Schools and colleges need a bench spectrometer on which students measure how far a prism or grating turns light, and so find a refractive index or a wavelength. The user brings the lamp, prism and grating. It stands in dry, dusty classrooms, is handled with bare fingers, and gets leaned on. Closing the slit too hard must not spoil its edges. One person carries it from the cupboard.

We expect to sell 600 a year, at a works cost below €450. The maker is an optical-instrument firm with turning, milling, grinding, sheet-metal, laser-cutting, engraving and assembly shops. Its suppliers cover mouldings, forgings, castings of all kinds, extrusions, electronics, optics, springs and surface finishes.

| Need | Target or limit |
|---|---|
| Angle between table and telescope | read to 1 minute of arc, free of centring error |
| Telescope swing | at least 120° each side of straight through |
| Table | turns all round; levels at least 1.5° each way |
| Fine setting, table and telescope | at least 3° each way, at most 0.35° a turn |
| Resolution | sodium pair (0.6 nm apart) seen as two lines with a 600 lines/mm grating |
| Slit | at least 8 mm long, opens from 0 to at least 1.5 mm |
| Optical axes | pass within 0.5 mm of the main axis |
| Samples | 50 × 50 mm slides up to 2.5 mm thick, centred on the beam; prisms up to 30 mm high |
| Eyepiece seat | 23.2 mm bore, the microscope size |
| Hand on the eyepiece, any position | no tipping at 25 N, no damage at 30 N |
| Sideways knock on the prism's holder | 30 N, nothing bent |
| Length, telescope straight through | at most 700 mm |
| Mass | at most 14 kg |

---

**What the sodium pair asks of the optics**

A 600 lines/mm grating turns the sodium light by about 21° and parts its two lines by 0.00038 rad. With a 178 mm objective they lie 178 × 0.00038 = 0.068 mm apart, so a slit of 0.03 mm leaves a dark gap. At 100 mm focus they would be 0.038 mm apart and the gap nearly closes. At 250 mm both tubes grow by 72 mm, which takes the instrument past 700 mm.

I take 178 mm achromats, 28 mm across with 25 mm clear, the same in both tubes. The eyepiece is two 32 mm plano-convex lenses, together about 24 mm focus, or 10 times.

**Reading one minute**

On a 140 mm circle one minute is 70 × 0.00029 = 0.02 mm. An engraved line is 0.07 mm wide, so minutes cannot be ruled directly. An encoder could do it, but adds electronics and a supply to the cost. I rule 720 half-degree lines and read them with a vernier whose 30 divisions span 29 half degrees, so each falls one minute short.

The circle sits in a turned recess with 0.04 to 0.12 mm of play. At worst it is 0.06 mm off centre, which is 3 minutes. Two verniers 180° apart err in opposite directions, and their mean removes it.

The circle turns with the telescope and the verniers with the table, so, with the table's stem locked, any movement between the two is read. A circle fixed to the base, with verniers on the telescope, would miss a turn of the table. Circle and verniers are nickel silver, left uncoated because a coat would fill lines 0.06 mm deep.

**Two rotations that must not drag each other**

If the telescope turned directly on the table's spindle, friction would carry the table round. A fixed steel sleeve therefore stands between them. The telescope carrier runs outside it on a bronze bush, the brass spindle inside it, each with 0.04 mm of play. Plain bearings suit hand speed and cost less than two precision ball-bearing sets. Two thin nuts under the spindle set 0.1 mm of end play.

**Staying upright when leaned on**

The eyepiece reaches 332 mm from the main axis with its drawtube out; the base's round side reaches 92.5 mm. Holding 25 N there needs 25 × 240 / 92.5 = 65 N of weight, even with the centre of gravity on the axis, and the telescope pulls it outward. So the stand should be heavy, within 14 kg.

Base and carrier are grey iron, and the carrier is cast solid opposite its arm as a counterweight. At 600 a year, sand casting suits these hollow shapes; die tooling would not be repaid and milling from solid wastes metal. It asks for 4° draft, 6 mm general walls, fillets, and stock on machined seats.

**Clamp, then creep**

A fine screw working alone in a nut has backlash. Here a collar is clamped to its journal by a screw and brass pad, and its arm is pinched between an M6 × 0.5 tangent screw and a spring plunger. At 102 mm radius one turn gives 0.28°. The arm has 9 mm each way, or 5°.

The spring gives about 11 N at its weakest, so 1.1 N m. The whole instrument's weight, 119 N, rubbing at 16 mm radius with a coefficient of 0.15 would take only 0.3 N m. Music wire takes the 29 N at the other end: about 950 MPa in shear, under half its tensile strength of over 2000 MPa. The telescope's collar grips the fixed sleeve; the table's grips the spindle.

**Aiming and levelling the tubes**

Each tube sits in a cast aluminium saddle that rocks on a 5 mm pin between two capstan screws, 21 mm to each side. Easing one and tightening the other tilts it; both tight lock it. With 30 N on the adapter's end, 200 mm from the pin, one screw pulls 30 × 200 / 21 = 286 N, or 37 MPa in an M4 core.

Boring two castings so that both axes meet the main axis would need costly fixtures. Instead, each pillar is aimed within the play of its two M6 bolts. Their 0.3 mm at 7.5 mm radius moves the line of sight 5 mm at the main axis.

**Focus without turning the image**

A screwed focus would turn the slit and cross lines, so a rack and pinion moves each drawtube 22 mm. The pinion's pilot runs in a slot that keys the tube and ends its travel. A felt pad and an O-ring supply drag.

The cross lines run from 168.5 to 190.5 mm behind the telescope's lens, whose focus falls between 173.4 and 175 mm. A lens 2 % short still leaves about 1 mm.

**A slit that cannot be crushed**

A screw that closed the jaws could force their edges together. Here a spring closes the moving jaw and the screw only draws it open, to 2 mm. The jaws are ground stainless steel over a 10 mm hole.

**Table height sets the optical axis**

With the table right down, the parts add up: cover neck 138, stem shoulder 2, two plates and their gap 23, holder foot 6, half a slide 25. That gives a 194 mm axis. Three screws pull the top plate down on springs. Their knobs have only 5.5 mm of grip, so that they pass 1 mm over the table's locking screw.

**Where the money goes**

The cost aim favours repeats. Saddle, tilt plate, drawtube, rack, pinion, housing and focus knob serve both tubes, and one knob serves five screws. Pillars, tubes, cells and rings are turned; flat plates are laser-cut and milled; spring clips are cut and formed.

Visible brass parts are chromed, with close fits and most threads masked. Lenses, graticule, O-rings and standard screws, nuts and washers are bought.

**Order of assembly**

1. Screw the sleeve to the base; lower on the telescope collar, then the carrier with its circle.
2. Lower the spindle with its vernier plate; add the verniers, then the table collar and nuts from below.
3. Fit the fine drives, then the cover and windows.
4. Build tubes and table aside. Drop in the table, then bolt the pillars from below.
5. Aim both tubes, set the cross lines upright and check a sodium line.

**Check against the brief**

- Reading: met, 1 minute as the mean of both verniers. One alone can be some minutes out.
- Swing: met, 146° one way and about 135° the other.
- Table: met, all round; 2° of levelling.
- Fine setting: met, 5° each way at 0.28° a turn.
- Sodium pair: to be tested; 0.068 mm apart by calculation.
- Slit: met, 10 mm long, 0 to 2 mm.
- Axes within 0.5 mm: to be tested on each instrument; it depends on aiming.
- Samples: met, slides up to 3 mm thick and prisms up to 35 mm high. Prisms must stand toward the post or with their apex to it.
- Eyepiece seat: met in diameter. The cross lines lie 29.5 mm below the mouth, so a microscope eyepiece enters but does not focus on them. This stays open: the buyer must say whether such eyepieces are to be used. If so, the cross lines must move into the eyepiece itself, whose image lies inside its barrel about 10 mm below the mouth; the telescope tube must be about 20 mm shorter to focus there, and our own eyepiece changed to suit.
- Hand load: to be tested. Tipping is estimated at 32 N at worst; at 30 N the capstan screws carry 37 MPa besides their locking tension, in brass that yields above 120 MPa.
- Knock on the prism's holder: to be tested. The post itself holds: 30 N × 57 mm on its 4 mm thread root gives about 270 MPa, in steel that yields near 340. But the springs hold only about 19 N × 20 mm / 80 mm = 5 N at its top; beyond that the table tilts until let go. Bending of the levelling screws at 30 N, with the springs pressed solid, must be worked out before release; if they bend, they must be thicker or the springs stiffer.
- Length: met, 610 mm with both drawtubes out.
- Mass: estimated at 12.1 kg, to be weighed. There is no handle, so one person's grip on the base must be tried.
- Dust and bare fingers: the cover's skirt laps the carrier's rim by 6 mm with a 1 mm gap, and windows keep fingers off the scale. Dust entry is not shown and needs a trial.
- Works cost: not costed. Castings, optics, machining and assembly must be priced against the €450 before release. Shared parts, sand castings, plain bearings and engraved scales serve it.

Other compromises remain. The pivot pin can drift 0.9 mm endways, the price of leaving the saddle's flanks as cast. The locking knob clears the cover by only 1 mm. The carrier is thin at its two spot faces, 6.2 mm at the least, so the foundry must confirm that core shift leaves enough; and some edges need deburring by hand.

design.py (build123d, millimetres) builds the pieces and their assembly, and ends with product, the parts list, where each made piece names the folder of its shop programs. Its other words: bodies: what moves as one, the first standing still; joins: how the copies of a body hold; joints: a tree, each at 0 in the pose drawn; flexible: thin and springy; stops: copies that meet at the end of a range; couples: gears, screws, belts and cables; followers: pushed along until they touch; springs: their two ends; order: each copy with the way it comes from, and how far; show: about six seconds of the product at work; yearly: how many are made in a year; spec: the ratings, loads, sizes and flows of such a product; turn: leaves its place by turning; tolerances: datums, sizes and fits that matter, by piece. Part 1 of 2:

FILE: design.py
"""Student prism spectrometer: collimator, swinging telescope, prism table and a circle read to one minute."""
from math import acos, asin, cos, degrees, pi, radians, sin, sqrt, tan

from build123d import *


COLLIMATOR_AT, TELESCOPE_AT, WINDOW_AT, TABLE_AT = 180, 223, 276, 20.5
FINE_SET, SLIT_TURN, SLIT_GAP = 4, 10, 0.3

# Castings
DRAFT, WALL, CAST_R, EDGE_R = 4, 6, 3, 2
BASE_R, BASE_TOP, LOBE_X, LOBE_R = 92.5, 44, 111.5, 35.5
BASE_ROOF, BOSS_D, BOSS_Z, CHANNEL_W = 36, 64, 31, 59
DRUM_R, DRUM_Z, DRUM_TOP, ARM_X, ARM_W = 89.5, 45, 102, 123.5, 56
DRUM_ROOF, DECK_Z, HUB_D, HUB_Z, RIM_ID, RIM_OD, ARM_WALL = 92, 98, 48, 70, 142, 162, 8
BALANCE_X = -40  # behind this the drum is cast solid, as the telescope's counterweight
SLOT_L, SLOT_W, SPOT_D = 35, 8, 22
BOLT_SPOT_D, SPOT_DEPTH, TOOLING_D, TOOLING_R = 11, 1.5, 6.5, 55

# Main axis, with greased plain bearings
PLAY, END_PLAY = 0.04, 0.1  # the spindle's two nuts set its end play
SPINDLE_D, JOURNAL_D, BAND_D, BUSH_D, FLANGE_D = 18, 28, 36, 34, 60
SPINDLE_Z, SLEEVE_TOP, SLEEVE_SCREW_R, SLEEVE_SCREW_Z = 3.5, 99.5, 24, 50.5
HEAD_D, HEAD_SCREW_R, REGISTER_D = 36, 13.5, 16

# Scale and cover
SCALE_Z, SCALE_T, SCALE_D, SCALE_GAP, CIRCLE_OD, CIRCLE_SCREW_R, CIRCLE_TAP = 107.5, 2.5, 140, 0.2, 159, 76.5, 6.5
DIVISIONS, VERNIER_STEPS, TICK_DEPTH, TICK_ANGLE, TICKS = 720, 30, 0.06, 60, (2, 2.8, 3.6)
SCALE_TOP, RIM_TOP = SCALE_Z + SCALE_T, SCALE_Z + 1.5
VERNIER_PITCH = 360 / DIVISIONS * (VERNIER_STEPS - 1) / VERNIER_STEPS
VERNIER_T, VERNIER_R, VERNIER_SPAN, VERNIER_SCREW_R, VERNIER_SCREW_AT, DISC_D, DISC_T = 2, 55, 26, 62, 21.5, 138, 3
DISC_TOP = SCALE_TOP - VERNIER_T
DISC_Z = DISC_TOP - DISC_T
COVER_D, COVER_Z, COVER_TOP, COVER_T, SKIRT_T, COVER_SCREW_R = 170, 103, 117, 3.5, 3, 24
NECK_D, NECK_TOP, COVER_HUB_D = 20, 138, 58  # hub
LOCK_Z = 126.5  # set low: the levelling knobs pass over the locking screw with the table right down
STEM_COLLAR_D, NECK_SEAT_D, LUG_W, LUG_END = 22, 15, 12, 21
OPENING, PANE, PANE_T = (50, 78, 18, 15.5), (50, 83, 30, 24.5), 2  # radii, and half angles at each
PANE_SCREW_R, PANE_SCREW_AT = 66, 22

# Clamps and fine drives
CLAMP_Z, TANGENT_Z, TABLE_CLAMP_Z, TANGENT_R = 61, 73.5, 24, 102
COLLAR_D, COLLAR_T, LEVER_W, DOG_D, HAMMER_D = 66, 10, 16, 8, 34
PAD_D, PAD_HOLE, PAD_END, CLAMP_TAP = 4, 4.2, (23, 25.5, 10.5), 12
ARM_SEAT, LOBE_SEAT, BUSH_IN, HEX_AF = 25, 38, 12, 14
HEX_Z, HEX_TOP, HEX_D, WASHER_D = 2.5, 9.5, 16, 20
KNOB_D, KNOB_CONE, KNOB_L, KNOB_BORE, KNOB_GRIP = 17, 6, 17, 4.5, 10
CLAMP_L, CLAMP_THREAD, TANGENT_L, TANGENT_THREAD, FINE_PITCH = 68, 14, 47, 43, 0.5
PLUNGER_D, PLUNGER_L, PLUNGER_NOSE, PLUNGER_BORE, BARREL_DEPTH = 8, 27, 3, 6.5, 29.5
BARREL_D, BARREL_AF, BARREL_FLATS, BARREL_TOP = 15, 13, BARREL_DEPTH - BUSH_IN - 4, BARREL_DEPTH - BUSH_IN + 2.5
FINE_PLAY = ARM_SEAT - BUSH_IN - DOG_D / 2
FINE_OFF = TANGENT_R * sin(radians(FINE_SET))
BAND_Z, BAND_TOP = CLAMP_Z - COLLAR_T / 2 - 0.1, CLAMP_Z + COLLAR_T / 2 + 0.8
NUT_Z, SLEEVE_Z = TABLE_CLAMP_Z - COLLAR_T / 2, TABLE_CLAMP_Z + COLLAR_T / 2 + END_PLAY

# Supports
AXIS_Z, PILLAR_X, PILLAR_D, FOOT_D, FOOT_H = 194, 125.5, 26, 34, 8
BOLT_R, BOLT_TAP, TILT_SCREW_R, TILT_TAP, TILT_SPOT_D, TILT_SEAT, CAPSTAN_TAP = 7.5, 15.5, 8, 12.5, 9.5, 5.5, 6.5
TILT_Z, TILT_T, TILT_D, TILT_W, TILT_GAP, PIVOT_D, PIVOT_HEAD_D, CAPSTAN_X = 152.5, 11, 55, 38, 2, 5, 6.5, 21
PIVOT_PLAY = 0.9  # room under each head of the pin for the saddle's flank, which stays as cast
CAPSTAN_D, CAPSTAN_H, CAPSTAN_L, TOMMY_D, TOMMY_Z = 12, 14, 18, 2.5, -9
BALL_R, CUP_T, CUP_BORE, CUP_MOUTH, CUP_SLOPE = 8, 2.5, 5.5, 10.5, 30  # each capstan's ball shoulder and its cupped washer
SADDLE_D, SADDLE_L, SADDLE_BORE, SADDLE_BLEND, SADDLE_THREAD, SET_SCREW_X = 44, 61, 36, 12, 11, 10
PIVOT_Z = TILT_Z + TILT_T + TILT_GAP / 2
SADDLE_DROP = AXIS_Z - TILT_Z - TILT_T - TILT_GAP

# Tubes and focus drives
TUBE_D, TUBE_END_D, TAPER_L, TELESCOPE_L, COLLIMATOR_L = 41, 36.5, 20, 109, 76
SPIGOT_L, TUBE_BORE, DRAW_D, DRAW_L, DRAW_BORE, DRAW_PROUD = 40, 30, 32, 84, 19, 0.5
FELT_L, FELT_W, FELT_T, FELT_Y, FELT_Z = 36, 8, 4, -12.4, -50  # the felt, squeezed by a seventh, keeps the drawtube to one side of its bore
MOUNT_D, MOUNT_DEPTH, FOCUS_TRAVEL = 24, 11, 22
PINION_BACK, HOUSING_SEAT, HOUSING_D, HOUSING_W, HOUSING_T, HOUSING_END, HOUSING_SCREW = 44, 19.5, 26, 19, 3, 28, 9
MODULE, TEETH, SHAFT_D, SQUARE, PILOT_D, PORT_D = 0.5, 17, 6, 5, 3, 10
SHAFT_SQUARE = SQUARE - 0.15  # slips into the knob, which its screw then clamps on the shoulder
FLAT_Y, TEETH_Y, RACK_T, RACK_H, RACK_L, RACK_SCREW, RACK_SEAT, RACK_STEP, RACK_BEVEL = 11, (11.2, 14.8), 3.5, 5, 42, 18, 1.2, 5.5, 2.3
RACK_GAPS, BACKLASH, PRESSURE, RACK_TAP = range(-2, 17), 0.05, 20, 6
WHEEL_D, WHEEL_Y, WHEEL_HUB_D, WHEEL_HOLE_D, WHEEL_HOLE_R = 26, (28.7, 37.5, 45.5), 9.5, 4.5, 8.5
WHEEL_SCREW_D, WHEEL_SCREW_Y, WHEEL_SINK_D = 8, 44, 5.2
DRIVER_SLOT = (1, 1.2, 2.6)  # width, floor and the crown's top
CORD, GLAND, GLAND_D = 1.5, 1.2, 9.6  # O-rings, squeezed by a fifth
PINION_END, PINION_TAP = WHEEL_SCREW_Y - 0.5, 7
WHEEL_GRIP, RING_GRIP, SERRATION_ANGLE = (0.4, 63), (0.5, 73), 25  # module and teeth of the cut grips
PITCH_R = MODULE * TEETH / 2
PINION_Z = -PINION_BACK - DRAW_PROUD
RACK_Z = PINION_Z - FOCUS_TRAVEL / 2
RACK_X = PITCH_R - MODULE + RACK_H / 2
RACK_PITCH = pi * MODULE
RACK_CENTRES = [FOCUS_TRAVEL / 2 - k * RACK_PITCH for k in RACK_GAPS]

# Optics
CELL_D, CELL_L, CELL_NOSE, APERTURE = 43, 24, 9, 25
LENS_D, LENS_T, RETAINER_D, RETAINER_T, CELL_THREAD, TELESCOPE_SEAT, COLLIMATOR_SEAT = 28, 7, 30, 4, 6, 10, -9
LIP_T, LIP_D = 1.5, 33  # the telescope's lens sits deep, so that the cross lines rack through its focus
SPANNER_SLOT = (2, 1)
GRIP_D, GRIP_L, GRIP_CONE, STEP_D, STEP_TOP, ADAPTER_D, ADAPTER_L = 37.5, 7, 10.5, 28, 13.5, 26.5, 37.5
GRIP_THREAD, STEP_Z, ADAPTER_NOSE = 5.5, 7.5, 9
EYE_SEAT_D, EYE_L, FIELD_D = 23.2, 28, 15  # the seat has the diameter of a standard microscope eyepiece
CAP_D, CAP_T, PUPIL_D = 30, 4, 9.5
EYE_LENS_D, EYE_LENS_T, EYE_LENS_EDGE, GRATICULE_D, GRATICULE_T, LINES_Z = 18, 4, 2, 19, 1.5, 8
SPACER_L = EYE_L - 1 + CAP_T / 2 - 2 * EYE_LENS_EDGE  # a Ramsden pair; the cross lines are sharp with the eyepiece 3 mm out
EYE_FELT_ID, EYE_FELT_OD, EYE_FELT_T, EYE_FELT_Z = 20.4, 23.7, 2, -23
CAP_THREAD, CAP_IN, CAP_GAP = 21, 5, 0.4
CAP_PIN_D, CAP_PIN_DEPTH, CAP_PIN_CIRCLE = 1.5, 2, 26.5

# Slit
RING_D, RING_T, SLIT_Z, SLIT_T, SLIT_NECK, SLIT_HOLE = 47, 5, 6, 8, 14, 10
SLIT_W, SLIT_HEAD, SLIT_WAIST, SLIT_TAIL, TAIL_W = 36, 23, 18, 49, 10
JAW_W, JAW_T, JAW_LAND, DOVETAIL, SLIT_OPEN, JAW_SCREW_X = 13, 3, 0.2, 30, 2, 17
POST_X, POST_D, POST_H, POST_PIN, WIDTH_SCREW_Z = 23.5, 8, 9, 4, 4.5
BRACKET_T, BRACKET_FOOT, BRACKET_L, BRACKET_SCREW = 3, 4.5, 15, 4
WIDTH_SCREW_L, WIDTH_KNOB_D, WIDTH_KNOB_L = 32, 8, 24

# Prism table
TABLE_D, TABLE_T, LOWER_Z, TABLE_GAP, STEM_D, STEM_L, STEM_STUD = 91, 4, 148, 15, 10, 45, 10
LEVEL_R, LEVEL_AT, LEVEL_HOLE, LEVEL_KNOB_D, LINE_DEPTH = 40.5, (90, 210, 330), 5, 14, 0.4
LEVEL_KNOB_L = 5.5  # kept short, to clear the locking screw by 1 mm with the table right down
TABLE_TOP = LOWER_Z + 2 * TABLE_T + TABLE_GAP
LEVEL_L = TABLE_TOP - LOWER_Z
HOLDER_X, HOLDER_L, HOLDER_W, HOLDER_T, HOLDER_Y, SLIDE = -4.5, 32.5, 51, 6, 19.5, 50  # for a 50 x 50 grating slide
TABLE_DROP = TABLE_TOP + HOLDER_T + SLIDE / 2 - AXIS_Z  # let down so far, the table centres the slide on the beam
SPINDLE_TOP, SPINDLE_BORE, SPINDLE_FLOOR, REGISTER_TOP = DISC_TOP + 4, STEM_D + 0.5, NECK_TOP - STEM_L - TABLE_DROP - 3, DISC_TOP + 5
PEG_X, PEG_D, PEG_H, THUMB_X, THUMB_D, THUMB_H, HOLDER_SLOT = 7, 8.5, 33, 19.5, 10.5, 12, (12, 4.5)
ROD_R, ROD_AT, ROD_D, ROD_H, ROD_KNURL, LEAF_AT, LEAF_Z = 40, 128.5, 5, 58, 13, -65, 16.5
ROD_IN = TABLE_T + 4  # screwed through the top plate, with a lock nut under it
STRIP_T, STRIP_R, CLIP_W, LEAF_W, LEAF_TIP_W = 0.3, 1.2, 6.5, 11, 6.5
CLIP_HOLE, CLIP_TAP = 2.7, 6.5
CLIP_LEGS = [(6.5, 90), (24.5, 73), (5, 130)]  # length and direction of each leg
LEAF_LEGS = [(15.5, 150), (16, 30), (31, -47), (2.5, 10)]
LEAF_HOLE, LEAF_REACH = (5.85, 5.3), 8.8
LEAF_EYE = LEAF_REACH / cos(radians(LEAF_LEGS[1][1]))  # from the fold to each eye

# Coil springs: wire, outside diameter, active coils, free length, fitted length
RETURN_SPRING = (0.8, 6.2, 26, 55, BARREL_DEPTH - PLUNGER_NOSE + FINE_PLAY + FINE_OFF)  # music wire, greased in its barrel
TABLE_SPRING = (0.7, 7, 8, 21, TABLE_GAP)
SLIT_SPRING = (0.6, 6.5, 11, 28, SLIT_TAIL - POST_X - POST_D / 2 - SLIT_GAP)

PITCH = {2: 0.4, 2.5: 0.45, 3: 0.5, 4: 0.7, 5: 0.8, 6: 1, 8: 1.25, 10: 1.5, 12: 1.75}
CLEAR = {2: 2.2, 2.5: 2.9, 3: 3.4, 4: 4.5, 5: 5.5, 6: 6.6}  # clearance holes, ISO 273
UP, DOWN = (Align.CENTER, Align.CENTER, Align.MIN), (Align.CENTER, Align.CENTER, Align.MAX)
CUT = Mode.SUBTRACT


def around(radius, count, start=0):
    return [Rot(0, 0, start + k * 360 / count) * Pos(radius, 0) for k in range(count)]


def up(z):
    return Pos(0, 0, z)


# Hole patterns
SLEEVE_SCREWS, HEAD_SCREWS, CIRCLE_SCREWS = around(SLEEVE_SCREW_R, 3), around(HEAD_SCREW_R, 3, 30), around(CIRCLE_SCREW_R, 3)
COVER_SCREWS, WHEEL_HOLES, OPPOSITE = around(COVER_SCREW_R, 2, 90), around(WHEEL_HOLE_R, 4, 45), around(0, 2)
VERNIER_SCREWS = [Rot(0, 0, side * VERNIER_SCREW_AT) * Pos(VERNIER_SCREW_R, 0) for side in (1, -1)]
PANE_SCREWS = [Rot(0, 0, side * PANE_SCREW_AT) * Pos(PANE_SCREW_R, 0) for side in (1, -1)]
TOOLING_HOLES, PILLAR_BOLTS, TILT_SCREWS = around(TOOLING_R, 2, 90), around(BOLT_R, 2, 90), around(TILT_SCREW_R, 2)
CAP_PINS = [p * Rot(180, 0, 0) for p in around(CAP_PIN_CIRCLE / 2, 2)]
FELT_SEAT = Plane((0, FELT_Y, FELT_Z), x_dir=(0, 0, 1), z_dir=(0, -1, 0))


def half_section(*points):
    """Half section through (diameter, z) points, to revolve about Z."""
    with BuildSketch(Plane.XZ) as half:
        Polygon(*[(d / 2, z) for d, z in points], align=None)
    return half.sketch


def level(shapes, z):
    return shapes.filter_by_position(Axis.Z, z - 0.001, z + 0.001)


def stud(d, pitch, shoulder, tip):
    """Section points of a threaded end, from the relief at its shoulder to its chamfered tip."""
    way, root = (1 if tip > shoulder else -1), d - 1.4 * pitch
    relief = shoulder + way * max(1.6 * pitch, 1.1)
    return [(root, shoulder), (root, relief), (d, relief), (d, tip - way * 0.7 * pitch), (root, tip)]


def tap_hole(d, deep, beyond=None):
    """A blind tapped hole down from z = 0, with the end of its tap drill."""
    core, floor = d - PITCH[d], -deep - (beyond or 2 * PITCH[d])
    with BuildPart() as hole:
        revolve(half_section((0, 0), (d, 0), (d, -deep), (core, -deep), (core, floor), (0, floor - core / 2 * tan(radians(20)))), Axis.Z)
    return hole.part


def knurl(d, z0, z1, pitch=1, depth=0.3):
    """The grooves of a straight knurl."""
    with BuildPart() as grooves:
        with BuildSketch(Plane.XY.offset(z0)):
            with PolarLocations(d / 2, count := round(pi * d / pitch), start_angle=180 / count):
                Polygon((-depth, 0), (0.1, -depth - 0.1), (0.1, depth + 0.1), align=None)
        extrude(amount=z1 - z0)
    return grooves.part


def diamond_knurl(d, z0, z1, pitch=1, depth=0.2):
    """The pits of a diamond knurl, in staggered rows."""
    count, rise = round(pi * d / pitch), pitch * cos(radians(30))
    with BuildSketch(Plane.YZ.offset(d / 2 + 0.02)) as mouth:
        Polygon((0.44 * pitch, 0), (0, 0.88 * rise), (-0.44 * pitch, 0), (0, -0.88 * rise), align=None)
    pit = Solid.make_loft([mouth.sketch.wire(), Vertex(d / 2 - depth, 0, 0)], ruled=True)
    return [Rot(0, 0, (k + row / 2 + 0.25) * 360 / count) * up(z0 + row * rise) * pit for row in range(1, int((z1 - z0) / rise)) for k in range(count)]


def flank_angle(r, module, teeth, pressure, backlash=0):
    """Half the angle that an involute tooth takes up at radius r."""
    involute, base = lambda a: tan(a) - a, module * teeth / 2 * cos(radians(pressure))
    return degrees((pi / 2 - backlash / module) / teeth + involute(radians(pressure)) - involute(acos(min(base / r, 1))))


def serration(module, teeth, z0, z1):
    """The gaps of a deep-cut grip."""
    radii = [module * (teeth / 2 + k) for k in (-1.25, 1.2)]
    side = [Vector(r, 0).rotate(Axis.Z, 180 / teeth - flank_angle(r, module, teeth, SERRATION_ANGLE)) for r in radii]
    with BuildPart() as gaps:
        with BuildSketch(Plane.XY.offset(z0)):
            with PolarLocations(0, teeth, start_angle=180 / teeth):
                Polygon(*[(p.X, -p.Y) for p in side], *[(p.X, p.Y) for p in side[::-1]], align=None)
        extrude(amount=z1 - z0)
    return gaps.part


def ticks(marks, way, top):
    """Vee grooves at (angle, length), from the reading edge outward (1) or inward (-1)."""
    half = 2 * TICK_DEPTH * tan(radians(TICK_ANGLE / 2))
    with BuildSketch(Plane.YZ.offset(SCALE_D / 2 - way * 0.2)) as vee:
        Polygon((0, top - TICK_DEPTH), (half, top + TICK_DEPTH), (-half, top + TICK_DEPTH), align=None)
    groove = {length: Solid.extrude(vee.sketch.face(), (way * (length + 0.2), 0, 0)) for length in TICKS}
    return [Rot(0, 0, angle) * groove[length] for angle, length in marks]


def tick_length(k):
    return TICKS[(k % 2 == 0) + (k % 10 == 0)]


CIRCLE_MARKS = [(k * 360 / DIVISIONS, tick_length(k)) for k in range(DIVISIONS)]
VERNIER_MARKS = [((k - VERNIER_STEPS / 2) * VERNIER_PITCH, TICKS[(k % 5 == 0) + (k % 10 == 0)]) for k in range(VERNIER_STEPS + 1)]


# Stand

def keyhole(radius, x, half):
    """Plan of a drum with a straight arm, whose round nose is centred at x."""
    with BuildSketch() as plan:
        Circle(radius)
        with Locations((x / 2, 0)):
            SlotCenterToCenter(x, 2 * half)
        fillet([v for v in plan.vertices() if abs(abs(v.Y) - half) < 0.01 and v.X < x - 1], CAST_R + 1)
    return plan.sketch


def teardrop(radius, x, nose):
    """Plan of a drum whose flanks run straight to a round nose centred at x."""
    side = Vector(1, 0).rotate(Axis.Z, degrees(acos((radius - nose) / x)))
    a, b = side * radius, side * nose + Vector(x, 0)
    with BuildSketch() as plan:
        with BuildLine():
            ThreePointArc(a, (-radius, 0), (a.X, -a.Y))
            Line((a.X, -a.Y), (b.X, -b.Y))
            ThreePointArc((b.X, -b.Y), (x + nose, 0), b)
            Line(b, a)
        make_face()
    return plan.sketch


def taper(height):
    return height * tan(radians(DRAFT))


def base_room(stock=0):
    with BuildPart() as room:
        extrude(Pos(0, 0, -stock) * keyhole(BASE_R - WALL + taper(stock), LOBE_X - 2, CHANNEL_W / 2 + taper(stock)), BASE_ROOF + stock, taper=DRAFT)
        with Locations((0, 0, BOSS_Z - stock)):
            Cone(BOSS_D / 2 - taper(stock), BOSS_D / 2 + taper(10), 10 + stock, align=UP, mode=CUT)
        fillet(room.edges().group_by(Axis.Z)[-1], CAST_R)
    return room.part


def base_block(stock=0):
    with BuildPart() as block:
        extrude(Pos(0, 0, -stock) * teardrop(BASE_R + taper(stock), LOBE_X, LOBE_R + taper(stock)), BASE_TOP + 2 * stock, taper=DRAFT)
    return block.part


def drive_seats(z, seat):
    """The two spot faces of a fine drive, looking outward."""
    return [Plane((TANGENT_R, side * seat, z), z_dir=(0, side, 0)) for side in (1, -1)]


def make_base():
    with BuildPart() as base:
        add(base_block())
        add(base_room(), mode=CUT)
        fillet(base.edges().group_by(Axis.Z)[-1], EDGE_R)
        Hole(JOURNAL_D / 2)
        with Locations(*SLEEVE_SCREWS):
            Hole(4 / 2)
        with Locations((PILLAR_X, 0, BASE_ROOF + SPOT_DEPTH)), Locations(*PILLAR_BOLTS):
            Hole(CLEAR[6] / 2)
            Cylinder(BOLT_SPOT_D / 2, 10, align=DOWN, mode=CUT)
        with Locations(*drive_seats(TABLE_CLAMP_Z, LOBE_SEAT)):
            Cylinder(SPOT_D / 2, 20, align=UP, mode=CUT)
            Hole(12 / 2, BUSH_IN)
        with BuildSketch(Plane.XZ.offset(BASE_R - 3 * WALL)):
            with Locations((0, TABLE_CLAMP_Z)):
                SlotOverall(SLOT_L, SLOT_W)
        extrude(amount=3 * WALL, mode=CUT)
    return base.part


def carrier_room(stock=0):
    with BuildPart() as room:
        with BuildSketch(Plane.XY.offset(DRUM_Z - stock)) as plan:
            add(keyhole(DRUM_R - WALL + taper(stock), ARM_X, ARM_W / 2 - ARM_WALL + taper(stock)))
            split(bisect_by=Plane.YZ.offset(BALANCE_X - taper(stock)))
            fillet(plan.vertices().group_by(Axis.X)[0], 12 + taper(stock))
        extrude(amount=DRUM_ROOF - DRUM_Z + stock, taper=DRAFT)
        with Locations((0, 0, HUB_Z - stock)):
            Cone(HUB_D / 2 - taper(stock), HUB_D / 2 + taper(30), 30 + stock, align=UP, mode=CUT)
        fillet(room.edges().group_by(Axis.Z)[-1], CAST_R)
    return room.part


def carrier_block(stock=0):
    with BuildPart() as carrier:
        extrude(Pos(0, 0, DRUM_Z - stock) * keyhole(DRUM_R + taper(stock), ARM_X, ARM_W / 2 + taper(stock)), DRUM_TOP - DRUM_Z + 2 * stock, taper=DRAFT)
        with BuildSketch(Plane.XY.offset(DRUM_TOP + stock)):
            Circle(RIM_OD / 2 + stock)
        extrude(amount=RIM_TOP - DRUM_TOP, taper=DRAFT if stock else 0)
        with Locations((0, 0, DECK_Z)):
            Cone(RIM_ID / 2 - taper(15), RIM_ID / 2, 15, align=UP, mode=CUT)
        fillet(level(carrier.edges(), DECK_Z), CAST_R)
    return carrier.part

def make_carrier():
    with BuildPart() as carrier:
        add(carrier_block())
        add(carrier_room(), mode=CUT)
        fillet(level(carrier.faces(), DRUM_TOP)[0].outer_wire().edges(), EDGE_R)
        Hole(BUSH_D / 2)
        with Locations(*TOOLING_HOLES):  # it is screwed down here for milling
            Hole(TOOLING_D / 2)
        with Locations((0, 0, SCALE_Z)):  # this recess, cut with the hub's bore, centres the divided circle
            Cylinder(CIRCLE_OD / 2, SCALE_T, align=UP, mode=CUT)
            with Locations(*CIRCLE_SCREWS):
                add(tap_hole(2.5, CIRCLE_TAP), mode=CUT)
        with Locations((PILLAR_X, 0, DRUM_ROOF + SPOT_DEPTH)), Locations(*PILLAR_BOLTS):
            Hole(CLEAR[6] / 2)
            Cylinder(BOLT_SPOT_D / 2, 10, align=DOWN, mode=CUT)
        with Locations(*drive_seats(TANGENT_Z, ARM_SEAT)):
            Cylinder(SPOT_D / 2, 5, align=UP, mode=CUT)
            Hole(12 / 2, BUSH_IN)
        with BuildSketch(Plane.XZ.offset(-DRUM_R)):
            with Locations((0, CLAMP_Z)):
                SlotOverall(SLOT_L, SLOT_W)
        extrude(amount=3 * WALL, mode=CUT)
    return carrier.part


def make_centre_sleeve():
    with BuildPart() as sleeve:
        pilot, journal, band = JOURNAL_D - 0.02, JOURNAL_D - PLAY, BAND_D - PLAY
        revolve(half_section((SPINDLE_D, SLEEVE_Z + 0.5), (SPINDLE_D + 1, SLEEVE_Z), (pilot - 1, SLEEVE_Z), (pilot, SLEEVE_Z + 0.5), (pilot, BASE_TOP), (FLANGE_D, BASE_TOP),
                        (FLANGE_D, BAND_Z), (band, BAND_Z), (band, BAND_TOP - 0.5), (band - 1, BAND_TOP), (journal, BAND_TOP), (journal, SLEEVE_TOP - 0.5),
                        (journal - 1, SLEEVE_TOP), (SPINDLE_D + 1, SLEEVE_TOP), (SPINDLE_D, SLEEVE_TOP - 0.5)), Axis.Z)
        with Locations((0, 0, BAND_Z)), Locations(*SLEEVE_SCREWS):
            CounterBoreHole(CLEAR[4] / 2, 8 / 2, BAND_Z - SLEEVE_SCREW_Z)
    return sleeve.part


def make_carrier_bush():  # bonded, since a press fit would close its bore on the sleeve
    top, seat = SLEEVE_TOP - 0.4, BUSH_D - 0.03
    with BuildPart() as bush:
        revolve(half_section((JOURNAL_D, BAND_TOP + 0.6), (JOURNAL_D + 1.2, BAND_TOP), (HUB_D - 6, BAND_TOP), (HUB_D - 6, HUB_Z), (seat, HUB_Z), (seat, top - 1.5),
                        (seat - 1, top), (JOURNAL_D, top)), Axis.Z)
    return bush.part


def make_spindle():
    d, top, bore, floor, shoulder = SPINDLE_D - PLAY, SPINDLE_TOP, SPINDLE_BORE, SPINDLE_FLOOR, NUT_Z + 1
    with BuildPart() as spindle:
        revolve(half_section((0, SPINDLE_Z), *stud(12, PITCH[12], shoulder, SPINDLE_Z)[::-1], (d - 1, shoulder), (d, shoulder + 0.5), (d, SLEEVE_TOP), (HEAD_D, SLEEVE_TOP), (HEAD_D, DISC_Z),
                        (REGISTER_D - 0.02, DISC_Z), (REGISTER_D - 0.02, top - 0.5), (REGISTER_D - 1, top), (bore, top), (bore, floor), (0, floor - 1.9)), Axis.Z)
        with Locations(*HEAD_SCREWS), Locations((0, 0, DISC_Z)):
            Hole(3 / 2, DISC_Z - SLEEVE_TOP)
    return spindle.part


def make_divided_circle():
    with BuildPart() as circle:
        Cylinder((CIRCLE_OD - PLAY) / 2, SCALE_T, align=UP)
        Hole((SCALE_D + SCALE_GAP) / 2)
        with Locations(*CIRCLE_SCREWS):
            Hole(CLEAR[2.5] / 2)
        add(ticks(CIRCLE_MARKS, 1, SCALE_T), mode=CUT)
    return circle.part


def make_vernier_plate():
    with BuildPart() as plate:
        Cylinder(DISC_D / 2, DISC_T, align=UP)
        Hole(REGISTER_D / 2)
        with Locations((0, 0, DISC_T)), Locations(*HEAD_SCREWS):
            CounterSinkHole(CLEAR[3] / 2, 6.9 / 2, counter_sink_angle=90)
        with Locations(*COVER_SCREWS):
            Hole(3 / 2)
        with Locations(*OPPOSITE), Locations(*VERNIER_SCREWS):
            Hole(2.5 / 2)
    return plate.part


def vernier_plan(stock=0):
    return sector(VERNIER_R, (SCALE_D - SCALE_GAP) / 2 + stock, VERNIER_SPAN, VERNIER_SPAN, 0.5)


def make_vernier():
    with BuildPart() as vernier:
        extrude(vernier_plan(), VERNIER_T, dir=(0, 0, 1))
        with Locations(*VERNIER_SCREWS):  # with play, to set the verniers opposite
            Hole(3 / 2)
        add(ticks(VERNIER_MARKS, -1, VERNIER_T), mode=CUT)
    return vernier.part


def sector(inner, outer, inner_angle, outer_angle, corner):
    a, b = Vector(inner, 0).rotate(Axis.Z, inner_angle), Vector(outer, 0).rotate(Axis.Z, outer_angle)
    with BuildSketch() as plan:
        with BuildLine():
            ThreePointArc(a, (inner, 0), (a.X, -a.Y))
            ThreePointArc(b, (outer, 0), (b.X, -b.Y))
            Line(a, b)
            Line((a.X, -a.Y), (b.X, -b.Y))
        make_face()
        fillet(plan.vertices(), corner)
    return plan.sketch


def make_cover():
    under, skirt, seat, shoulder = COVER_TOP - COVER_T, COVER_D - 2 * SKIRT_T, NECK_SEAT_D - 0.05, LOCK_Z - COLLAR_T / 2
    with BuildPart() as cover:
        revolve(half_section((STEM_D, REGISTER_TOP), (REGISTER_D, REGISTER_TOP), (REGISTER_D, DISC_TOP), (COVER_HUB_D, DISC_TOP), (COVER_HUB_D + 2, under), (skirt, under), (skirt, COVER_Z),
                        (COVER_D, COVER_Z), (COVER_D, COVER_TOP), (NECK_D, COVER_TOP), (NECK_D, shoulder), (seat, shoulder), (seat, NECK_TOP - 0.5), (seat - 1, NECK_TOP), (STEM_D, NECK_TOP)), Axis.Z)
        fillet(level(cover.edges(), COVER_TOP).sort_by(SortBy.LENGTH)[-1], 1)
        fillet(level(cover.edges(), under).sort_by(SortBy.LENGTH)[0], CAST_R)
        with BuildSketch(Plane.XY.offset(under)):
            with Locations(*OPPOSITE):
                add(sector(*OPENING, 1.6))
        extrude(amount=COVER_T, mode=CUT)
        with Locations(*OPPOSITE), Locations(*PANE_SCREWS):
            Hole(3 / 2)
        with Locations(*COVER_SCREWS):
            Hole(CLEAR[3] / 2)
        with Locations(Plane((0, -NECK_D / 2, LOCK_Z), z_dir=(0, -1, 0))):
            Hole(PAD_HOLE / 2, NECK_D / 2)
    return cover.part


def make_window():
    with BuildPart() as window:
        extrude(sector(*PANE, 0.5), PANE_T, dir=(0, 0, 1))
        with Locations(*PANE_SCREWS):
            Hole(3.6 / 2)
    return window.part


# Clamps and fine drives

def collar_plan(tip_d):
    with BuildSketch() as plan:
        Circle(COLLAR_D / 2)
        Rectangle(TANGENT_R, LEVER_W, align=(Align.MIN, Align.CENTER))
        with Locations((TANGENT_R, 0)):
            Circle(tip_d / 2)
        fillet([v for v in plan.vertices() if abs(abs(v.Y) - LEVER_W / 2) < 0.01 and v.X < TANGENT_R - 1], 6)
    return plan.sketch


def make_collar(bore, tip_d):
    with BuildPart() as collar:
        extrude(collar_plan(tip_d), COLLAR_T / 2, both=True)
        Hole(bore / 2)
        if tip_d == LEVER_W:
            with Locations((TANGENT_R, 0)):
                Hole(DOG_D / 2 - 0.015)
        with Locations(Plane((0, COLLAR_D / 2, 0), z_dir=(0, 1, 0))):
            Hole(PAD_HOLE / 2, COLLAR_D / 2)
            Hole(5 / 2, CLAMP_TAP)
    return collar.part


def make_telescope_collar():
    return make_collar(BAND_D, LEVER_W)


def make_table_collar():
    return make_collar(SPINDLE_D, HAMMER_D)


def stem_collar_plan():
    with BuildSketch() as plan:
        Circle(STEM_COLLAR_D / 2)
        Rectangle(LUG_W, LUG_END, align=(Align.CENTER, Align.MIN))
        fillet([v for v in plan.vertices() if v.Y > 1], 2)
    return plan.sketch


def make_stem_collar():
    """Bonded on the cover's neck; its lug holds the pad and the thread of the table's locking screw."""
    with BuildPart() as collar:
        extrude(stem_collar_plan(), COLLAR_T / 2, both=True)
        Hole(NECK_SEAT_D / 2)
        with Locations(Plane((0, LUG_END, 0), z_dir=(0, 1, 0))):
            Hole(PAD_HOLE / 2, LUG_END)
            Hole(5 / 2, CLAMP_TAP)
    return collar.part


def make_pad(journal, end):
    with BuildPart() as pad:
        Cylinder(PAD_D / 2, end - (journal - PLAY) / 2, align=DOWN)
        chamfer(pad.edges().filter_by(GeomType.CIRCLE), 0.3)
    return pad.part


def make_telescope_pad():
    return make_pad(BAND_D, PAD_END[0])


def make_table_pad():
    return make_pad(SPINDLE_D, PAD_END[1])


def make_stem_pad():
    return make_pad(STEM_D, PAD_END[2])


def make_screw_stem(d, length, tip_d):
    seat, end = KNOB_BORE + 0.03, length + KNOB_GRIP
    with BuildPart() as stem:
        revolve(half_section((0, 0), (tip_d, 0), (d, (d - tip_d) / 2), (d, length), (seat, length), (seat, end - 0.8), (seat - 0.6, end), (0, end)), Axis.Z)
    return stem.part


def make_clamp_screw():
    return make_screw_stem(5, CLAMP_L, 3.4)


def make_tangent_screw():
    return make_screw_stem(6, TANGENT_L, 5)


def make_knob():
    with BuildPart() as knob:
        revolve(half_section((KNOB_BORE, 0), (7.5, 0), (KNOB_D, KNOB_CONE), (KNOB_D, KNOB_L - 1), (KNOB_D - 2, KNOB_L), (0, KNOB_L), (0, KNOB_GRIP + 2.8), (KNOB_BORE, KNOB_GRIP + 2)), Axis.Z)
        add(knurl(KNOB_D, KNOB_CONE - 1, KNOB_L), mode=CUT)
    return knob.part


def make_tangent_bush():
    with BuildPart() as bush:
        revolve(half_section((6, -BUSH_IN), *stud(12, 1, 0, -BUSH_IN)[::-1], (WASHER_D, 0), (WASHER_D, HEX_Z - 0.5), (WASHER_D - 1, HEX_Z), (HEX_D, HEX_Z), (HEX_D, HEX_TOP - 1),
                        (HEX_AF - 1, HEX_TOP), (6, HEX_TOP)), Axis.Z)
        with BuildSketch(Plane.XY.offset(HEX_Z)):
            Circle(WASHER_D / 2)
            RegularPolygon(HEX_AF / 2, 6, major_radius=False, mode=CUT)
        extrude(amount=HEX_TOP, mode=CUT)
    return bush.part


def make_spring_barrel():
    floor = BARREL_DEPTH - BUSH_IN
    with BuildPart() as barrel:
        revolve(half_section((PLUNGER_D, -BUSH_IN), *stud(12, 1, 0, -BUSH_IN)[::-1], (BARREL_D, 0), (BARREL_D, BARREL_TOP - 0.5), (BARREL_D - 1, BARREL_TOP), (0, BARREL_TOP), (0, floor), (PLUNGER_D, floor)), Axis.Z)
        with BuildSketch(Plane.XY.offset(BARREL_FLATS)):
            Circle(BARREL_D)
            Rectangle(2 * BARREL_D, BARREL_AF, mode=CUT)
        extrude(amount=BARREL_TOP, mode=CUT)
    return barrel.part


def make_plunger():
    with BuildPart() as plunger:
        Cylinder(PLUNGER_D / 2 - 0.03, PLUNGER_L, align=UP)
        chamfer(plunger.edges().filter_by(GeomType.CIRCLE), 0.3)
        with Locations((0, 0, PLUNGER_L)):
            Hole(PLUNGER_BORE / 2, PLUNGER_L - PLUNGER_NOSE)
    return plunger.part


def make_spring(wire, outer, coils, free, fitted):
    with BuildPart() as spring:
        Cylinder(outer / 2, fitted, align=UP)
        Hole(outer / 2 - wire)
    return spring.part


# Supports

def make_pillar(foot_z):
    """Two screws at each end keep it from turning; the tube is aimed within the play of the lower two."""
    h = TILT_Z - foot_z
    with BuildPart() as pillar:
        revolve(half_section((0, 0), (FOOT_D - 1, 0), (FOOT_D, 0.5), (FOOT_D, FOOT_H), (PILLAR_D, FOOT_H + 4), (PILLAR_D, h), (0, h)), Axis.Z)
        with Locations(*PILLAR_BOLTS):
            add(Rot(180, 0, 0) * tap_hole(6, BOLT_TAP), mode=CUT)
        with Locations((0, 0, h)), Locations(*TILT_SCREWS):
            add(tap_hole(5, TILT_TAP), mode=CUT)
    return pillar.part


def make_short_pillar():
    return make_pillar(DRUM_TOP)


def make_long_pillar():
    return make_pillar(BASE_TOP)


def tilt_plan():
    with BuildSketch() as plan:
        Circle(TILT_D / 2)
        Rectangle(TILT_D, TILT_W, mode=Mode.INTERSECT)
    return plan.sketch


def make_tilt_plate():
    with BuildPart() as plate:
        extrude(tilt_plan(), TILT_T)
        with Locations((0, 0, TILT_T)), Locations(*TILT_SCREWS):
            CounterBoreHole(CLEAR[5] / 2, TILT_SPOT_D / 2, TILT_T - TILT_SEAT)
        with PolarLocations(CAPSTAN_X, 2):
            Hole(5 / 2)
        with Locations((0, 0, PIVOT_Z - TILT_Z)):
            Cylinder(PIVOT_D / 2, TILT_D, rotation=(90, 0, 0), mode=CUT)
    return plate.part


def make_pivot_pin():
    """Its domed heads keep it between the grooves."""
    neck = TILT_W / 2 + PIVOT_PLAY
    end = neck + 0.8
    side = [(PIVOT_D, neck), (PIVOT_HEAD_D, neck), (PIVOT_HEAD_D, end), (0, end)]
    with BuildPart() as pin:
        revolve(half_section(*[(d, -z) for d, z in side[::-1]], *side) + dome(PIVOT_HEAD_D, end, 0.8) + dome(PIVOT_HEAD_D, -end, -0.8), Axis.Z)
    return pin.part


def make_capstan_screw():
    """Its ball shoulder seats in the washer, whose flat face is at z = 0, so that tilting does not bend it."""
    slope = radians(CUP_SLOPE)
    centre = CUP_MOUTH / 2 * tan(slope) - CUP_T - BALL_R / cos(slope)
    rim = centre + sqrt(BALL_R ** 2 - (CAPSTAN_D / 2) ** 2)
    with BuildPart() as screw:
        revolve(half_section((0, -CAPSTAN_H), (CAPSTAN_D - 2, -CAPSTAN_H), (CAPSTAN_D, 1 - CAPSTAN_H), (CAPSTAN_D, rim), (4, rim), (4, CAPSTAN_L - 0.5), (3, CAPSTAN_L), (0, CAPSTAN_L))
                + dome(CAPSTAN_D, rim, centre + BALL_R - rim), Axis.Z)
        with Locations(Plane((0, 0, TOMMY_Z), z_dir=(1, 0, 0))):
            Hole(TOMMY_D / 2)
    return screw.part


def make_capstan_washer():
    with BuildPart() as washer:
        Cylinder(CAPSTAN_D / 2, CUP_T, align=DOWN)
        with Locations(Plane((0, 0, -CUP_T), z_dir=(0, 0, -1))):
            CounterSinkHole(CUP_BORE / 2, CUP_MOUTH / 2, counter_sink_angle=180 - 2 * CUP_SLOPE)
    return washer.part


def saddle_casting(stock=0):
    with BuildPart() as foot:
        with BuildSketch(Plane.YZ) as end:
            Circle(SADDLE_D / 2)
            Rectangle(TILT_W, SADDLE_DROP + stock, align=(Align.CENTER, Align.MAX))
            fillet([v for v in end.vertices() if -SADDLE_DROP + 1 < v.Y < -1], SADDLE_BLEND)
        extrude(amount=TILT_D, both=True)
        Cylinder(TILT_D / 2, 2 * SADDLE_D, mode=Mode.INTERSECT)
    with BuildPart() as saddle:
        Cylinder(SADDLE_D / 2, SADDLE_L + 2 * stock, rotation=(0, 90, 0))
        add(foot.part)
    return saddle.part


def make_saddle():
    with BuildPart() as saddle:
        add(saddle_casting())
        Cylinder(SADDLE_BORE / 2 - 0.5, SADDLE_L, rotation=(0, 90, 0), mode=CUT)
        for way, deep in ((1, SPIGOT_L + 2), (-1, SADDLE_THREAD)):
            with Locations(Plane((way * SADDLE_L / 2, 0, 0), z_dir=(way, 0, 0))):
                Hole(SADDLE_BORE / 2, deep)
        with Locations(Plane((0, 0, -SADDLE_DROP), x_dir=(1, 0, 0), z_dir=(0, 0, -1))):
            with PolarLocations(CAPSTAN_X, 2):
                add(tap_hole(4, CAPSTAN_TAP), mode=CUT)
            with Locations((SET_SCREW_X, 0)):
                Hole(5 / 2, SADDLE_DROP)
        with Locations((0, 0, PIVOT_Z - AXIS_Z)):
            Cylinder(PIVOT_D / 2, TILT_D, rotation=(90, 0, 0), mode=CUT)
    return saddle.part


# Tubes and focus drives

def make_tube(length):
    spigot, floor = SADDLE_BORE - 0.03, length - DRAW_L - 2
    with BuildPart() as tube:
        revolve(half_section((TUBE_BORE, -SPIGOT_L), (spigot - 1, -SPIGOT_L), (spigot, 0.5 - SPIGOT_L), (spigot, 0), (TUBE_D, 0), (TUBE_D, length - TAPER_L), (TUBE_END_D, length),
                        (DRAW_D + 1, length), (DRAW_D, length - 1), (DRAW_D, floor), (TUBE_BORE, floor)), Axis.Z)
        with Locations(Plane((0, HOUSING_SEAT, length - PINION_BACK), x_dir=(0, 0, 1), z_dir=(0, 1, 0))):
            Cylinder(HOUSING_D / 2 + 0.1, 5, align=UP, mode=CUT)
            Hole(PORT_D / 2, HOUSING_SEAT)
            with PolarLocations(HOUSING_SCREW, 2):
                Hole(2.5 / 2, HOUSING_SEAT)
    return tube.part


def make_telescope_tube():
    return make_tube(TELESCOPE_L)


def make_collimator_tube():
    return make_tube(COLLIMATOR_L)


def make_drawtube():
    d, core = DRAW_D - 0.05, MOUNT_D - 1
    with BuildPart() as tube:
        revolve(half_section((DRAW_BORE, -DRAW_L), (d - 1, -DRAW_L), (d, 0.5 - DRAW_L), (d, -0.3), (d - 0.6, 0), (MOUNT_D, 0), (MOUNT_D, -MOUNT_DEPTH), (core, -MOUNT_DEPTH),
                        (core, -MOUNT_DEPTH - 3), (DRAW_BORE, -MOUNT_DEPTH - 3)), Axis.Z)
        with Locations(flat := Plane((0, FLAT_Y, RACK_Z), x_dir=(0, 0, 1), z_dir=(0, 1, 0))):
            Box(RACK_L + 2, DRAW_D, DRAW_D, align=UP, mode=CUT)
            with Locations((RACK_SCREW, RACK_X), (-RACK_SCREW, RACK_X)):
                Hole(2 / 2, RACK_TAP)
        with BuildSketch(flat):  # the pinion's pilot runs here: it keys the drawtube and ends its travel
            SlotCenterToCenter(FOCUS_TRAVEL, PILOT_D + 0.05)
        extrude(amount=-FLAT_Y, mode=CUT)
        with BuildSketch(FELT_SEAT):
            SlotOverall(FELT_L, FELT_W)
        extrude(amount=FELT_T, mode=CUT)
    return tube.part


def make_drawtube_felt():
    with BuildPart() as felt:
        with BuildSketch():
            SlotOverall(FELT_L, FELT_W)
        extrude(amount=FELT_T)
    return felt.part

def make_rack():
    line = PITCH_R - RACK_X
    half = lambda y: RACK_PITCH / 4 + BACKLASH / 2 - y * tan(radians(PRESSURE))
    with BuildPart() as rack:
        with BuildSketch():
            Rectangle(RACK_L, RACK_H)
            with Locations(*[(x, line) for x in RACK_CENTRES]):
                Polygon(*[(side * half(y), y) for side, y in ((-1, -MODULE), (1, -MODULE), (1, 1.25 * MODULE), (-1, 1.25 * MODULE))], align=None, mode=CUT)
        extrude(amount=RACK_T)
        chamfer(rack.edges().filter_by(Axis.X).group_by(Axis.Z)[-1].sort_by(Axis.Y)[-1], RACK_BEVEL)
        with Locations((RACK_L / 2, 0, RACK_SEAT), (-RACK_L / 2, 0, RACK_SEAT)):
            Box(2 * RACK_STEP, RACK_H, RACK_T, align=UP, mode=CUT)
        with PolarLocations(RACK_SCREW, 2):
            Hole(CLEAR[2] / 2)
    return rack.part


def make_pinion():
    base, root, tip = PITCH_R * cos(radians(PRESSURE)), PITCH_R - 1.25 * MODULE, PITCH_R + MODULE
    flank = lambda side: [Vector(r, 0).rotate(Axis.Z, side * flank_angle(r, MODULE, TEETH, PRESSURE, BACKLASH)) for r in (root - 0.1, base, (base + tip) / 2, tip)]
    shaft, end = SHAFT_D - PLAY, PINION_END
    with BuildSketch() as tooth:
        with BuildLine():
            for side in (1, -1):
                Line(*flank(side)[:2])
                ThreePointArc(*flank(side)[1:])
            Line(flank(1)[0], flank(-1)[0])
            ThreePointArc(flank(1)[-1], (tip, 0), flank(-1)[-1])
        make_face()
    with BuildPart() as pinion:
        revolve(half_section((0, FLAT_Y - 2), (PILOT_D - 0.6, FLAT_Y - 2), (PILOT_D, FLAT_Y - 1.7), (PILOT_D, TEETH_Y[0]), (2 * root, TEETH_Y[0]), (2 * root, TEETH_Y[1]),
                        (shaft, TEETH_Y[1]), (shaft, end - 0.3), (shaft - 0.6, end), (0, end)), Axis.Z)
        with BuildSketch(Plane.XY.offset(TEETH_Y[0])):
            with PolarLocations(0, TEETH):
                add(tooth.sketch)
        extrude(amount=TEETH_Y[1] - TEETH_Y[0])
        with BuildSketch(Plane.XY.offset(WHEEL_Y[0])):
            Circle(SHAFT_D)
            Rectangle(SHAFT_SQUARE, SHAFT_SQUARE, mode=CUT)
        extrude(amount=end, mode=CUT)
        add(Pos(0, 0, end) * tap_hole(3, PINION_TAP), mode=CUT)
    return pinion.part


def make_pinion_housing():
    top, pilot, floor = HOUSING_SEAT + HOUSING_T, PORT_D - 0.03, WHEEL_Y[0] - GLAND
    with BuildPart() as housing:
        revolve(half_section((SHAFT_D, TEETH_Y[1]), (pilot - 0.6, TEETH_Y[1]), (pilot, TEETH_Y[1] + 0.3), (pilot, HOUSING_SEAT), (HOUSING_D, HOUSING_SEAT), (HOUSING_D, top - 0.4),
                        (HOUSING_D - 0.8, top), (12, top), (12, HOUSING_END - 0.4), (11.2, HOUSING_END), (GLAND_D, HOUSING_END), (GLAND_D, floor), (SHAFT_D, floor)), Axis.Z)
        Box(HOUSING_D, HOUSING_W, HOUSING_END, align=UP, mode=Mode.INTERSECT)
        with PolarLocations(HOUSING_SCREW, 2):
            Hole(CLEAR[2.5] / 2)
    return housing.part


def make_focus_knob():
    hub, back, face = WHEEL_Y
    with BuildPart() as knob:
        revolve(half_section((0, hub), (WHEEL_HUB_D, hub), (WHEEL_HUB_D, back), (WHEEL_D - 1.6, back), (WHEEL_D, back + 0.8), (WHEEL_D, face - 0.8), (WHEEL_D - 1.6, face),
                        (WHEEL_SCREW_D + 0.4, face), (WHEEL_SCREW_D + 0.4, WHEEL_SCREW_Y), (0, WHEEL_SCREW_Y)), Axis.Z)
        Box(SQUARE, SQUARE, face, align=UP, mode=CUT)
        with Locations((0, 0, face)), Locations(*WHEEL_HOLES):
            CounterSinkHole(WHEEL_HOLE_D / 2, WHEEL_SINK_D / 2, counter_sink_angle=90)
        add(serration(*WHEEL_GRIP, back, face), mode=CUT)
    return knob.part


def dome(d, z, rise):
    """Half section of a spherical crown that stands on z."""
    with BuildSketch(Plane.XZ) as half:
        with BuildLine():
            TangentArc((0, z + rise), (d / 2, z), tangent=(1, 0))
            Polyline((d / 2, z), (0, z), (0, z + rise))
        make_face()
    return half.sketch


def make_knob_screw():
    width, floor, top = DRIVER_SLOT
    with BuildPart() as screw:
        revolve(half_section((0, -6.5), *stud(3, PITCH[3], 0, -6.5)[::-1], (WHEEL_SCREW_D, 0), (WHEEL_SCREW_D, top - 1), (0, top - 1)) + dome(WHEEL_SCREW_D, top - 1, 1), Axis.Z)
        with Locations((0, 0, floor)):
            Box(WHEEL_SCREW_D + 1, width, top, align=UP, mode=CUT)
    return screw.part


# Optics

def make_cell(seat):
    """The lens goes in from the front, against a lip at z = seat."""
    fit, mouth, end, back = LENS_D + 0.1, seat - LENS_T - CELL_THREAD + 1, seat - LENS_T + 1, max(CELL_NOSE, seat + LIP_T)
    with BuildPart() as cell:
        revolve(half_section((CELL_D - 5, -CELL_L), (CELL_D - 1, -CELL_L), (CELL_D, 0.5 - CELL_L), (CELL_D, -0.3), (CELL_D - 0.6, 0), *stud(SADDLE_BORE, 1, 0, CELL_NOSE), (LIP_D, back), (APERTURE, back),
                        (APERTURE, seat), (fit, seat), (fit, end + 1.5), (RETAINER_D - 0.75, end + 1.5), (RETAINER_D - 0.75, end), (RETAINER_D, end), (RETAINER_D, mouth), (CELL_D - 5, mouth)), Axis.Z)
    return cell.part


def make_telescope_cell():
    return make_cell(TELESCOPE_SEAT)


def make_collimator_cell():
    return make_cell(COLLIMATOR_SEAT)


def make_retainer():
    with BuildPart() as ring:
        Cylinder(RETAINER_D / 2, RETAINER_T, align=UP)
        chamfer(ring.edges().filter_by(GeomType.CIRCLE), 0.5)
        Hole(APERTURE / 2)
        with Locations((0, 0, RETAINER_T)):
            Box(RETAINER_D + 1, *SPANNER_SLOT, align=DOWN, mode=CUT)
    return ring.part


def make_lens(d, clear, edge, rise):
    with BuildPart() as lens:
        revolve(half_section((0, 0), (d, 0), (d, edge), (0, edge)) + dome(clear, edge, rise), Axis.Z)
    return lens.part


def make_graticule():  # bought, with crossed lines on the eye's side
    with BuildPart() as glass:
        Cylinder(GRATICULE_D / 2, GRATICULE_T, align=UP)
    return glass.part


def make_eyepiece_adapter():
    """The eyepiece slides in it. It carries the graticule, and is turned in its thread to set the lines upright."""
    floor, seat = LINES_Z + 1, GRATICULE_D + 0.1
    with BuildPart() as adapter:
        revolve(half_section((seat, -ADAPTER_NOSE), *stud(MOUNT_D, 1, STEP_Z, -ADAPTER_NOSE)[::-1], (STEP_D, STEP_Z), (STEP_D, STEP_TOP - 0.3), (STEP_D - 0.6, STEP_TOP), (ADAPTER_D, STEP_TOP),
                        (ADAPTER_D, ADAPTER_L - 0.3), (ADAPTER_D - 0.6, ADAPTER_L), (EYE_SEAT_D + 0.8, ADAPTER_L), (EYE_SEAT_D, ADAPTER_L - 1), (EYE_SEAT_D, floor), (FIELD_D, floor),
                        (FIELD_D, LINES_Z), (seat, LINES_Z)), Axis.Z)
    return adapter.part


def make_graticule_ring():
    """It locks the adapter against the drawtube."""
    mouth = STEP_D + 0.3
    with BuildPart() as ring:
        revolve(half_section((MOUNT_D, 0), (GRIP_D - 1, 0), (GRIP_D, 0.5), (GRIP_D, GRIP_L), (GRIP_D - 2, GRIP_L + 1), (mouth + 1, GRIP_CONE), (mouth, GRIP_CONE), (mouth, GRIP_THREAD),
                        (MOUNT_D, GRIP_THREAD)), Axis.Z)
        add(serration(*RING_GRIP, 0, GRIP_CONE), mode=CUT)
    return ring.part


def make_eyepiece_barrel():
    d, bore, core, top = EYE_SEAT_D - 0.05, EYE_LENS_D + 0.1, CAP_THREAD - FINE_PITCH, -CAP_GAP
    groove = [(d, EYE_FELT_Z), (EYE_FELT_ID, EYE_FELT_Z), (EYE_FELT_ID, EYE_FELT_Z + EYE_FELT_T + 0.2), (d, EYE_FELT_Z + EYE_FELT_T + 0.2)]
    with BuildPart() as barrel:
        revolve(half_section((FIELD_D, -EYE_L), (d - 0.8, -EYE_L), (d, 0.4 - EYE_L), *groove, (d, top), (CAP_THREAD, top), (CAP_THREAD, top - 6), (core, top - 6), (core, top - 8),
                        (bore, top - 8), (bore, 1 - EYE_L), (FIELD_D, 1 - EYE_L)), Axis.Z)
    return barrel.part


def make_eyepiece_felt():  # a split ring, whose drag is a small part of the drawtube's
    with BuildPart() as felt:
        with BuildSketch():
            Circle(EYE_FELT_OD / 2)
            Circle(EYE_FELT_ID / 2, mode=CUT)
            Rectangle(EYE_FELT_OD, 1, align=(Align.MIN, Align.CENTER), mode=CUT)
        extrude(amount=EYE_FELT_T)
    return felt.part


def make_eyepiece_cap():
    with BuildPart() as cap:
        revolve(half_section((EYE_LENS_D + 0.1, -CAP_IN), *stud(CAP_THREAD, FINE_PITCH, 0, -CAP_IN)[::-1], (CAP_D, 0), (CAP_D, CAP_T - 0.6), (CAP_D - 1.2, CAP_T), (PUPIL_D + 1, CAP_T),
                        (PUPIL_D, CAP_T - 0.5), (PUPIL_D, CAP_T / 2), (EYE_LENS_D + 0.1, CAP_T / 2)), Axis.Z)
        with Locations(*CAP_PINS):  # under the rim, for the pin spanner that draws the cap down on the lenses
            Hole(CAP_PIN_D / 2, CAP_PIN_DEPTH)
    return cap.part


def make_lens_spacer():
    with BuildPart() as spacer:
        Cylinder(EYE_LENS_D / 2, SPACER_L, align=UP)
        Hole(EYE_LENS_D / 2 - 1)
    return spacer.part


# Slit: x runs from the slit toward its screw

def slit_plan():
    side = [(-SLIT_HEAD, SLIT_W / 2), (SLIT_WAIST, SLIT_W / 2), (SLIT_TAIL, TAIL_W / 2)]
    with BuildSketch() as plan:
        Polygon(*[(x, -y) for x, y in side], *side[::-1], align=None)
    return plan.sketch


def dovetail(end, width):
    """A dovetail bar with a round end centred at x = end, its floor on z = 0."""
    with BuildPart() as bar:
        with BuildSketch():
            with Locations((end - 40, 0)):
                SlotCenterToCenter(80, width + 2 * JAW_T * tan(radians(DOVETAIL)))
        extrude(amount=JAW_T, taper=DOVETAIL)
    return bar.part


def make_slit_body():
    with BuildPart() as body:
        extrude(slit_plan(), SLIT_T)
        revolve(half_section((0, 0), *stud(MOUNT_D, 1, 0, -SLIT_NECK), (0, -SLIT_NECK)), Axis.Z)
        add(Pos(0, 0, SLIT_T - JAW_T) * dovetail(POST_X + SLIT_OPEN, JAW_W), mode=CUT)
        Hole(SLIT_HOLE / 2)
        with Locations((-JAW_SCREW_X, 0), (SLIT_TAIL - BRACKET_SCREW, 0)):
            Hole(2.5 / 2)
    return body.part


def jaw(end):
    with BuildPart() as blade:
        add(dovetail(end, JAW_W - 0.06))
        with BuildSketch(Plane.XZ):
            Polygon((0, 0), (40, 0), (40, JAW_T), (JAW_T - JAW_LAND, JAW_T), (0, JAW_LAND), align=None)
        extrude(amount=JAW_W, both=True, mode=Mode.INTERSECT)
    return blade.part


def make_fixed_jaw():
    with BuildPart() as blade:
        add(jaw(SLIT_HEAD + 1))
        split(bisect_by=Plane.YZ.offset(SLIT_HEAD), keep=Keep.BOTTOM)
        with Locations((JAW_SCREW_X, 0)):
            Hole(CLEAR[2.5] / 2)
    return blade.part


def make_moving_jaw():
    with BuildPart() as blade:
        add(jaw(POST_X))
        with Locations((POST_X, 0)):
            Hole(POST_PIN / 2)
    return blade.part


def make_jaw_post():
    pin, end = POST_PIN + 0.03, 0.2 - JAW_T
    with BuildPart() as post:
        revolve(half_section((0, end), (pin - 0.4, end), (pin, end + 0.3), (pin, 0), (POST_D, 0), (POST_D, POST_H - 0.6), (POST_D - 1.2, POST_H), (0, POST_H)), Axis.Z)
        with Locations(Plane((0, 0, WIDTH_SCREW_Z), z_dir=(1, 0, 0))):
            Hole(4 / 2)
    return post.part
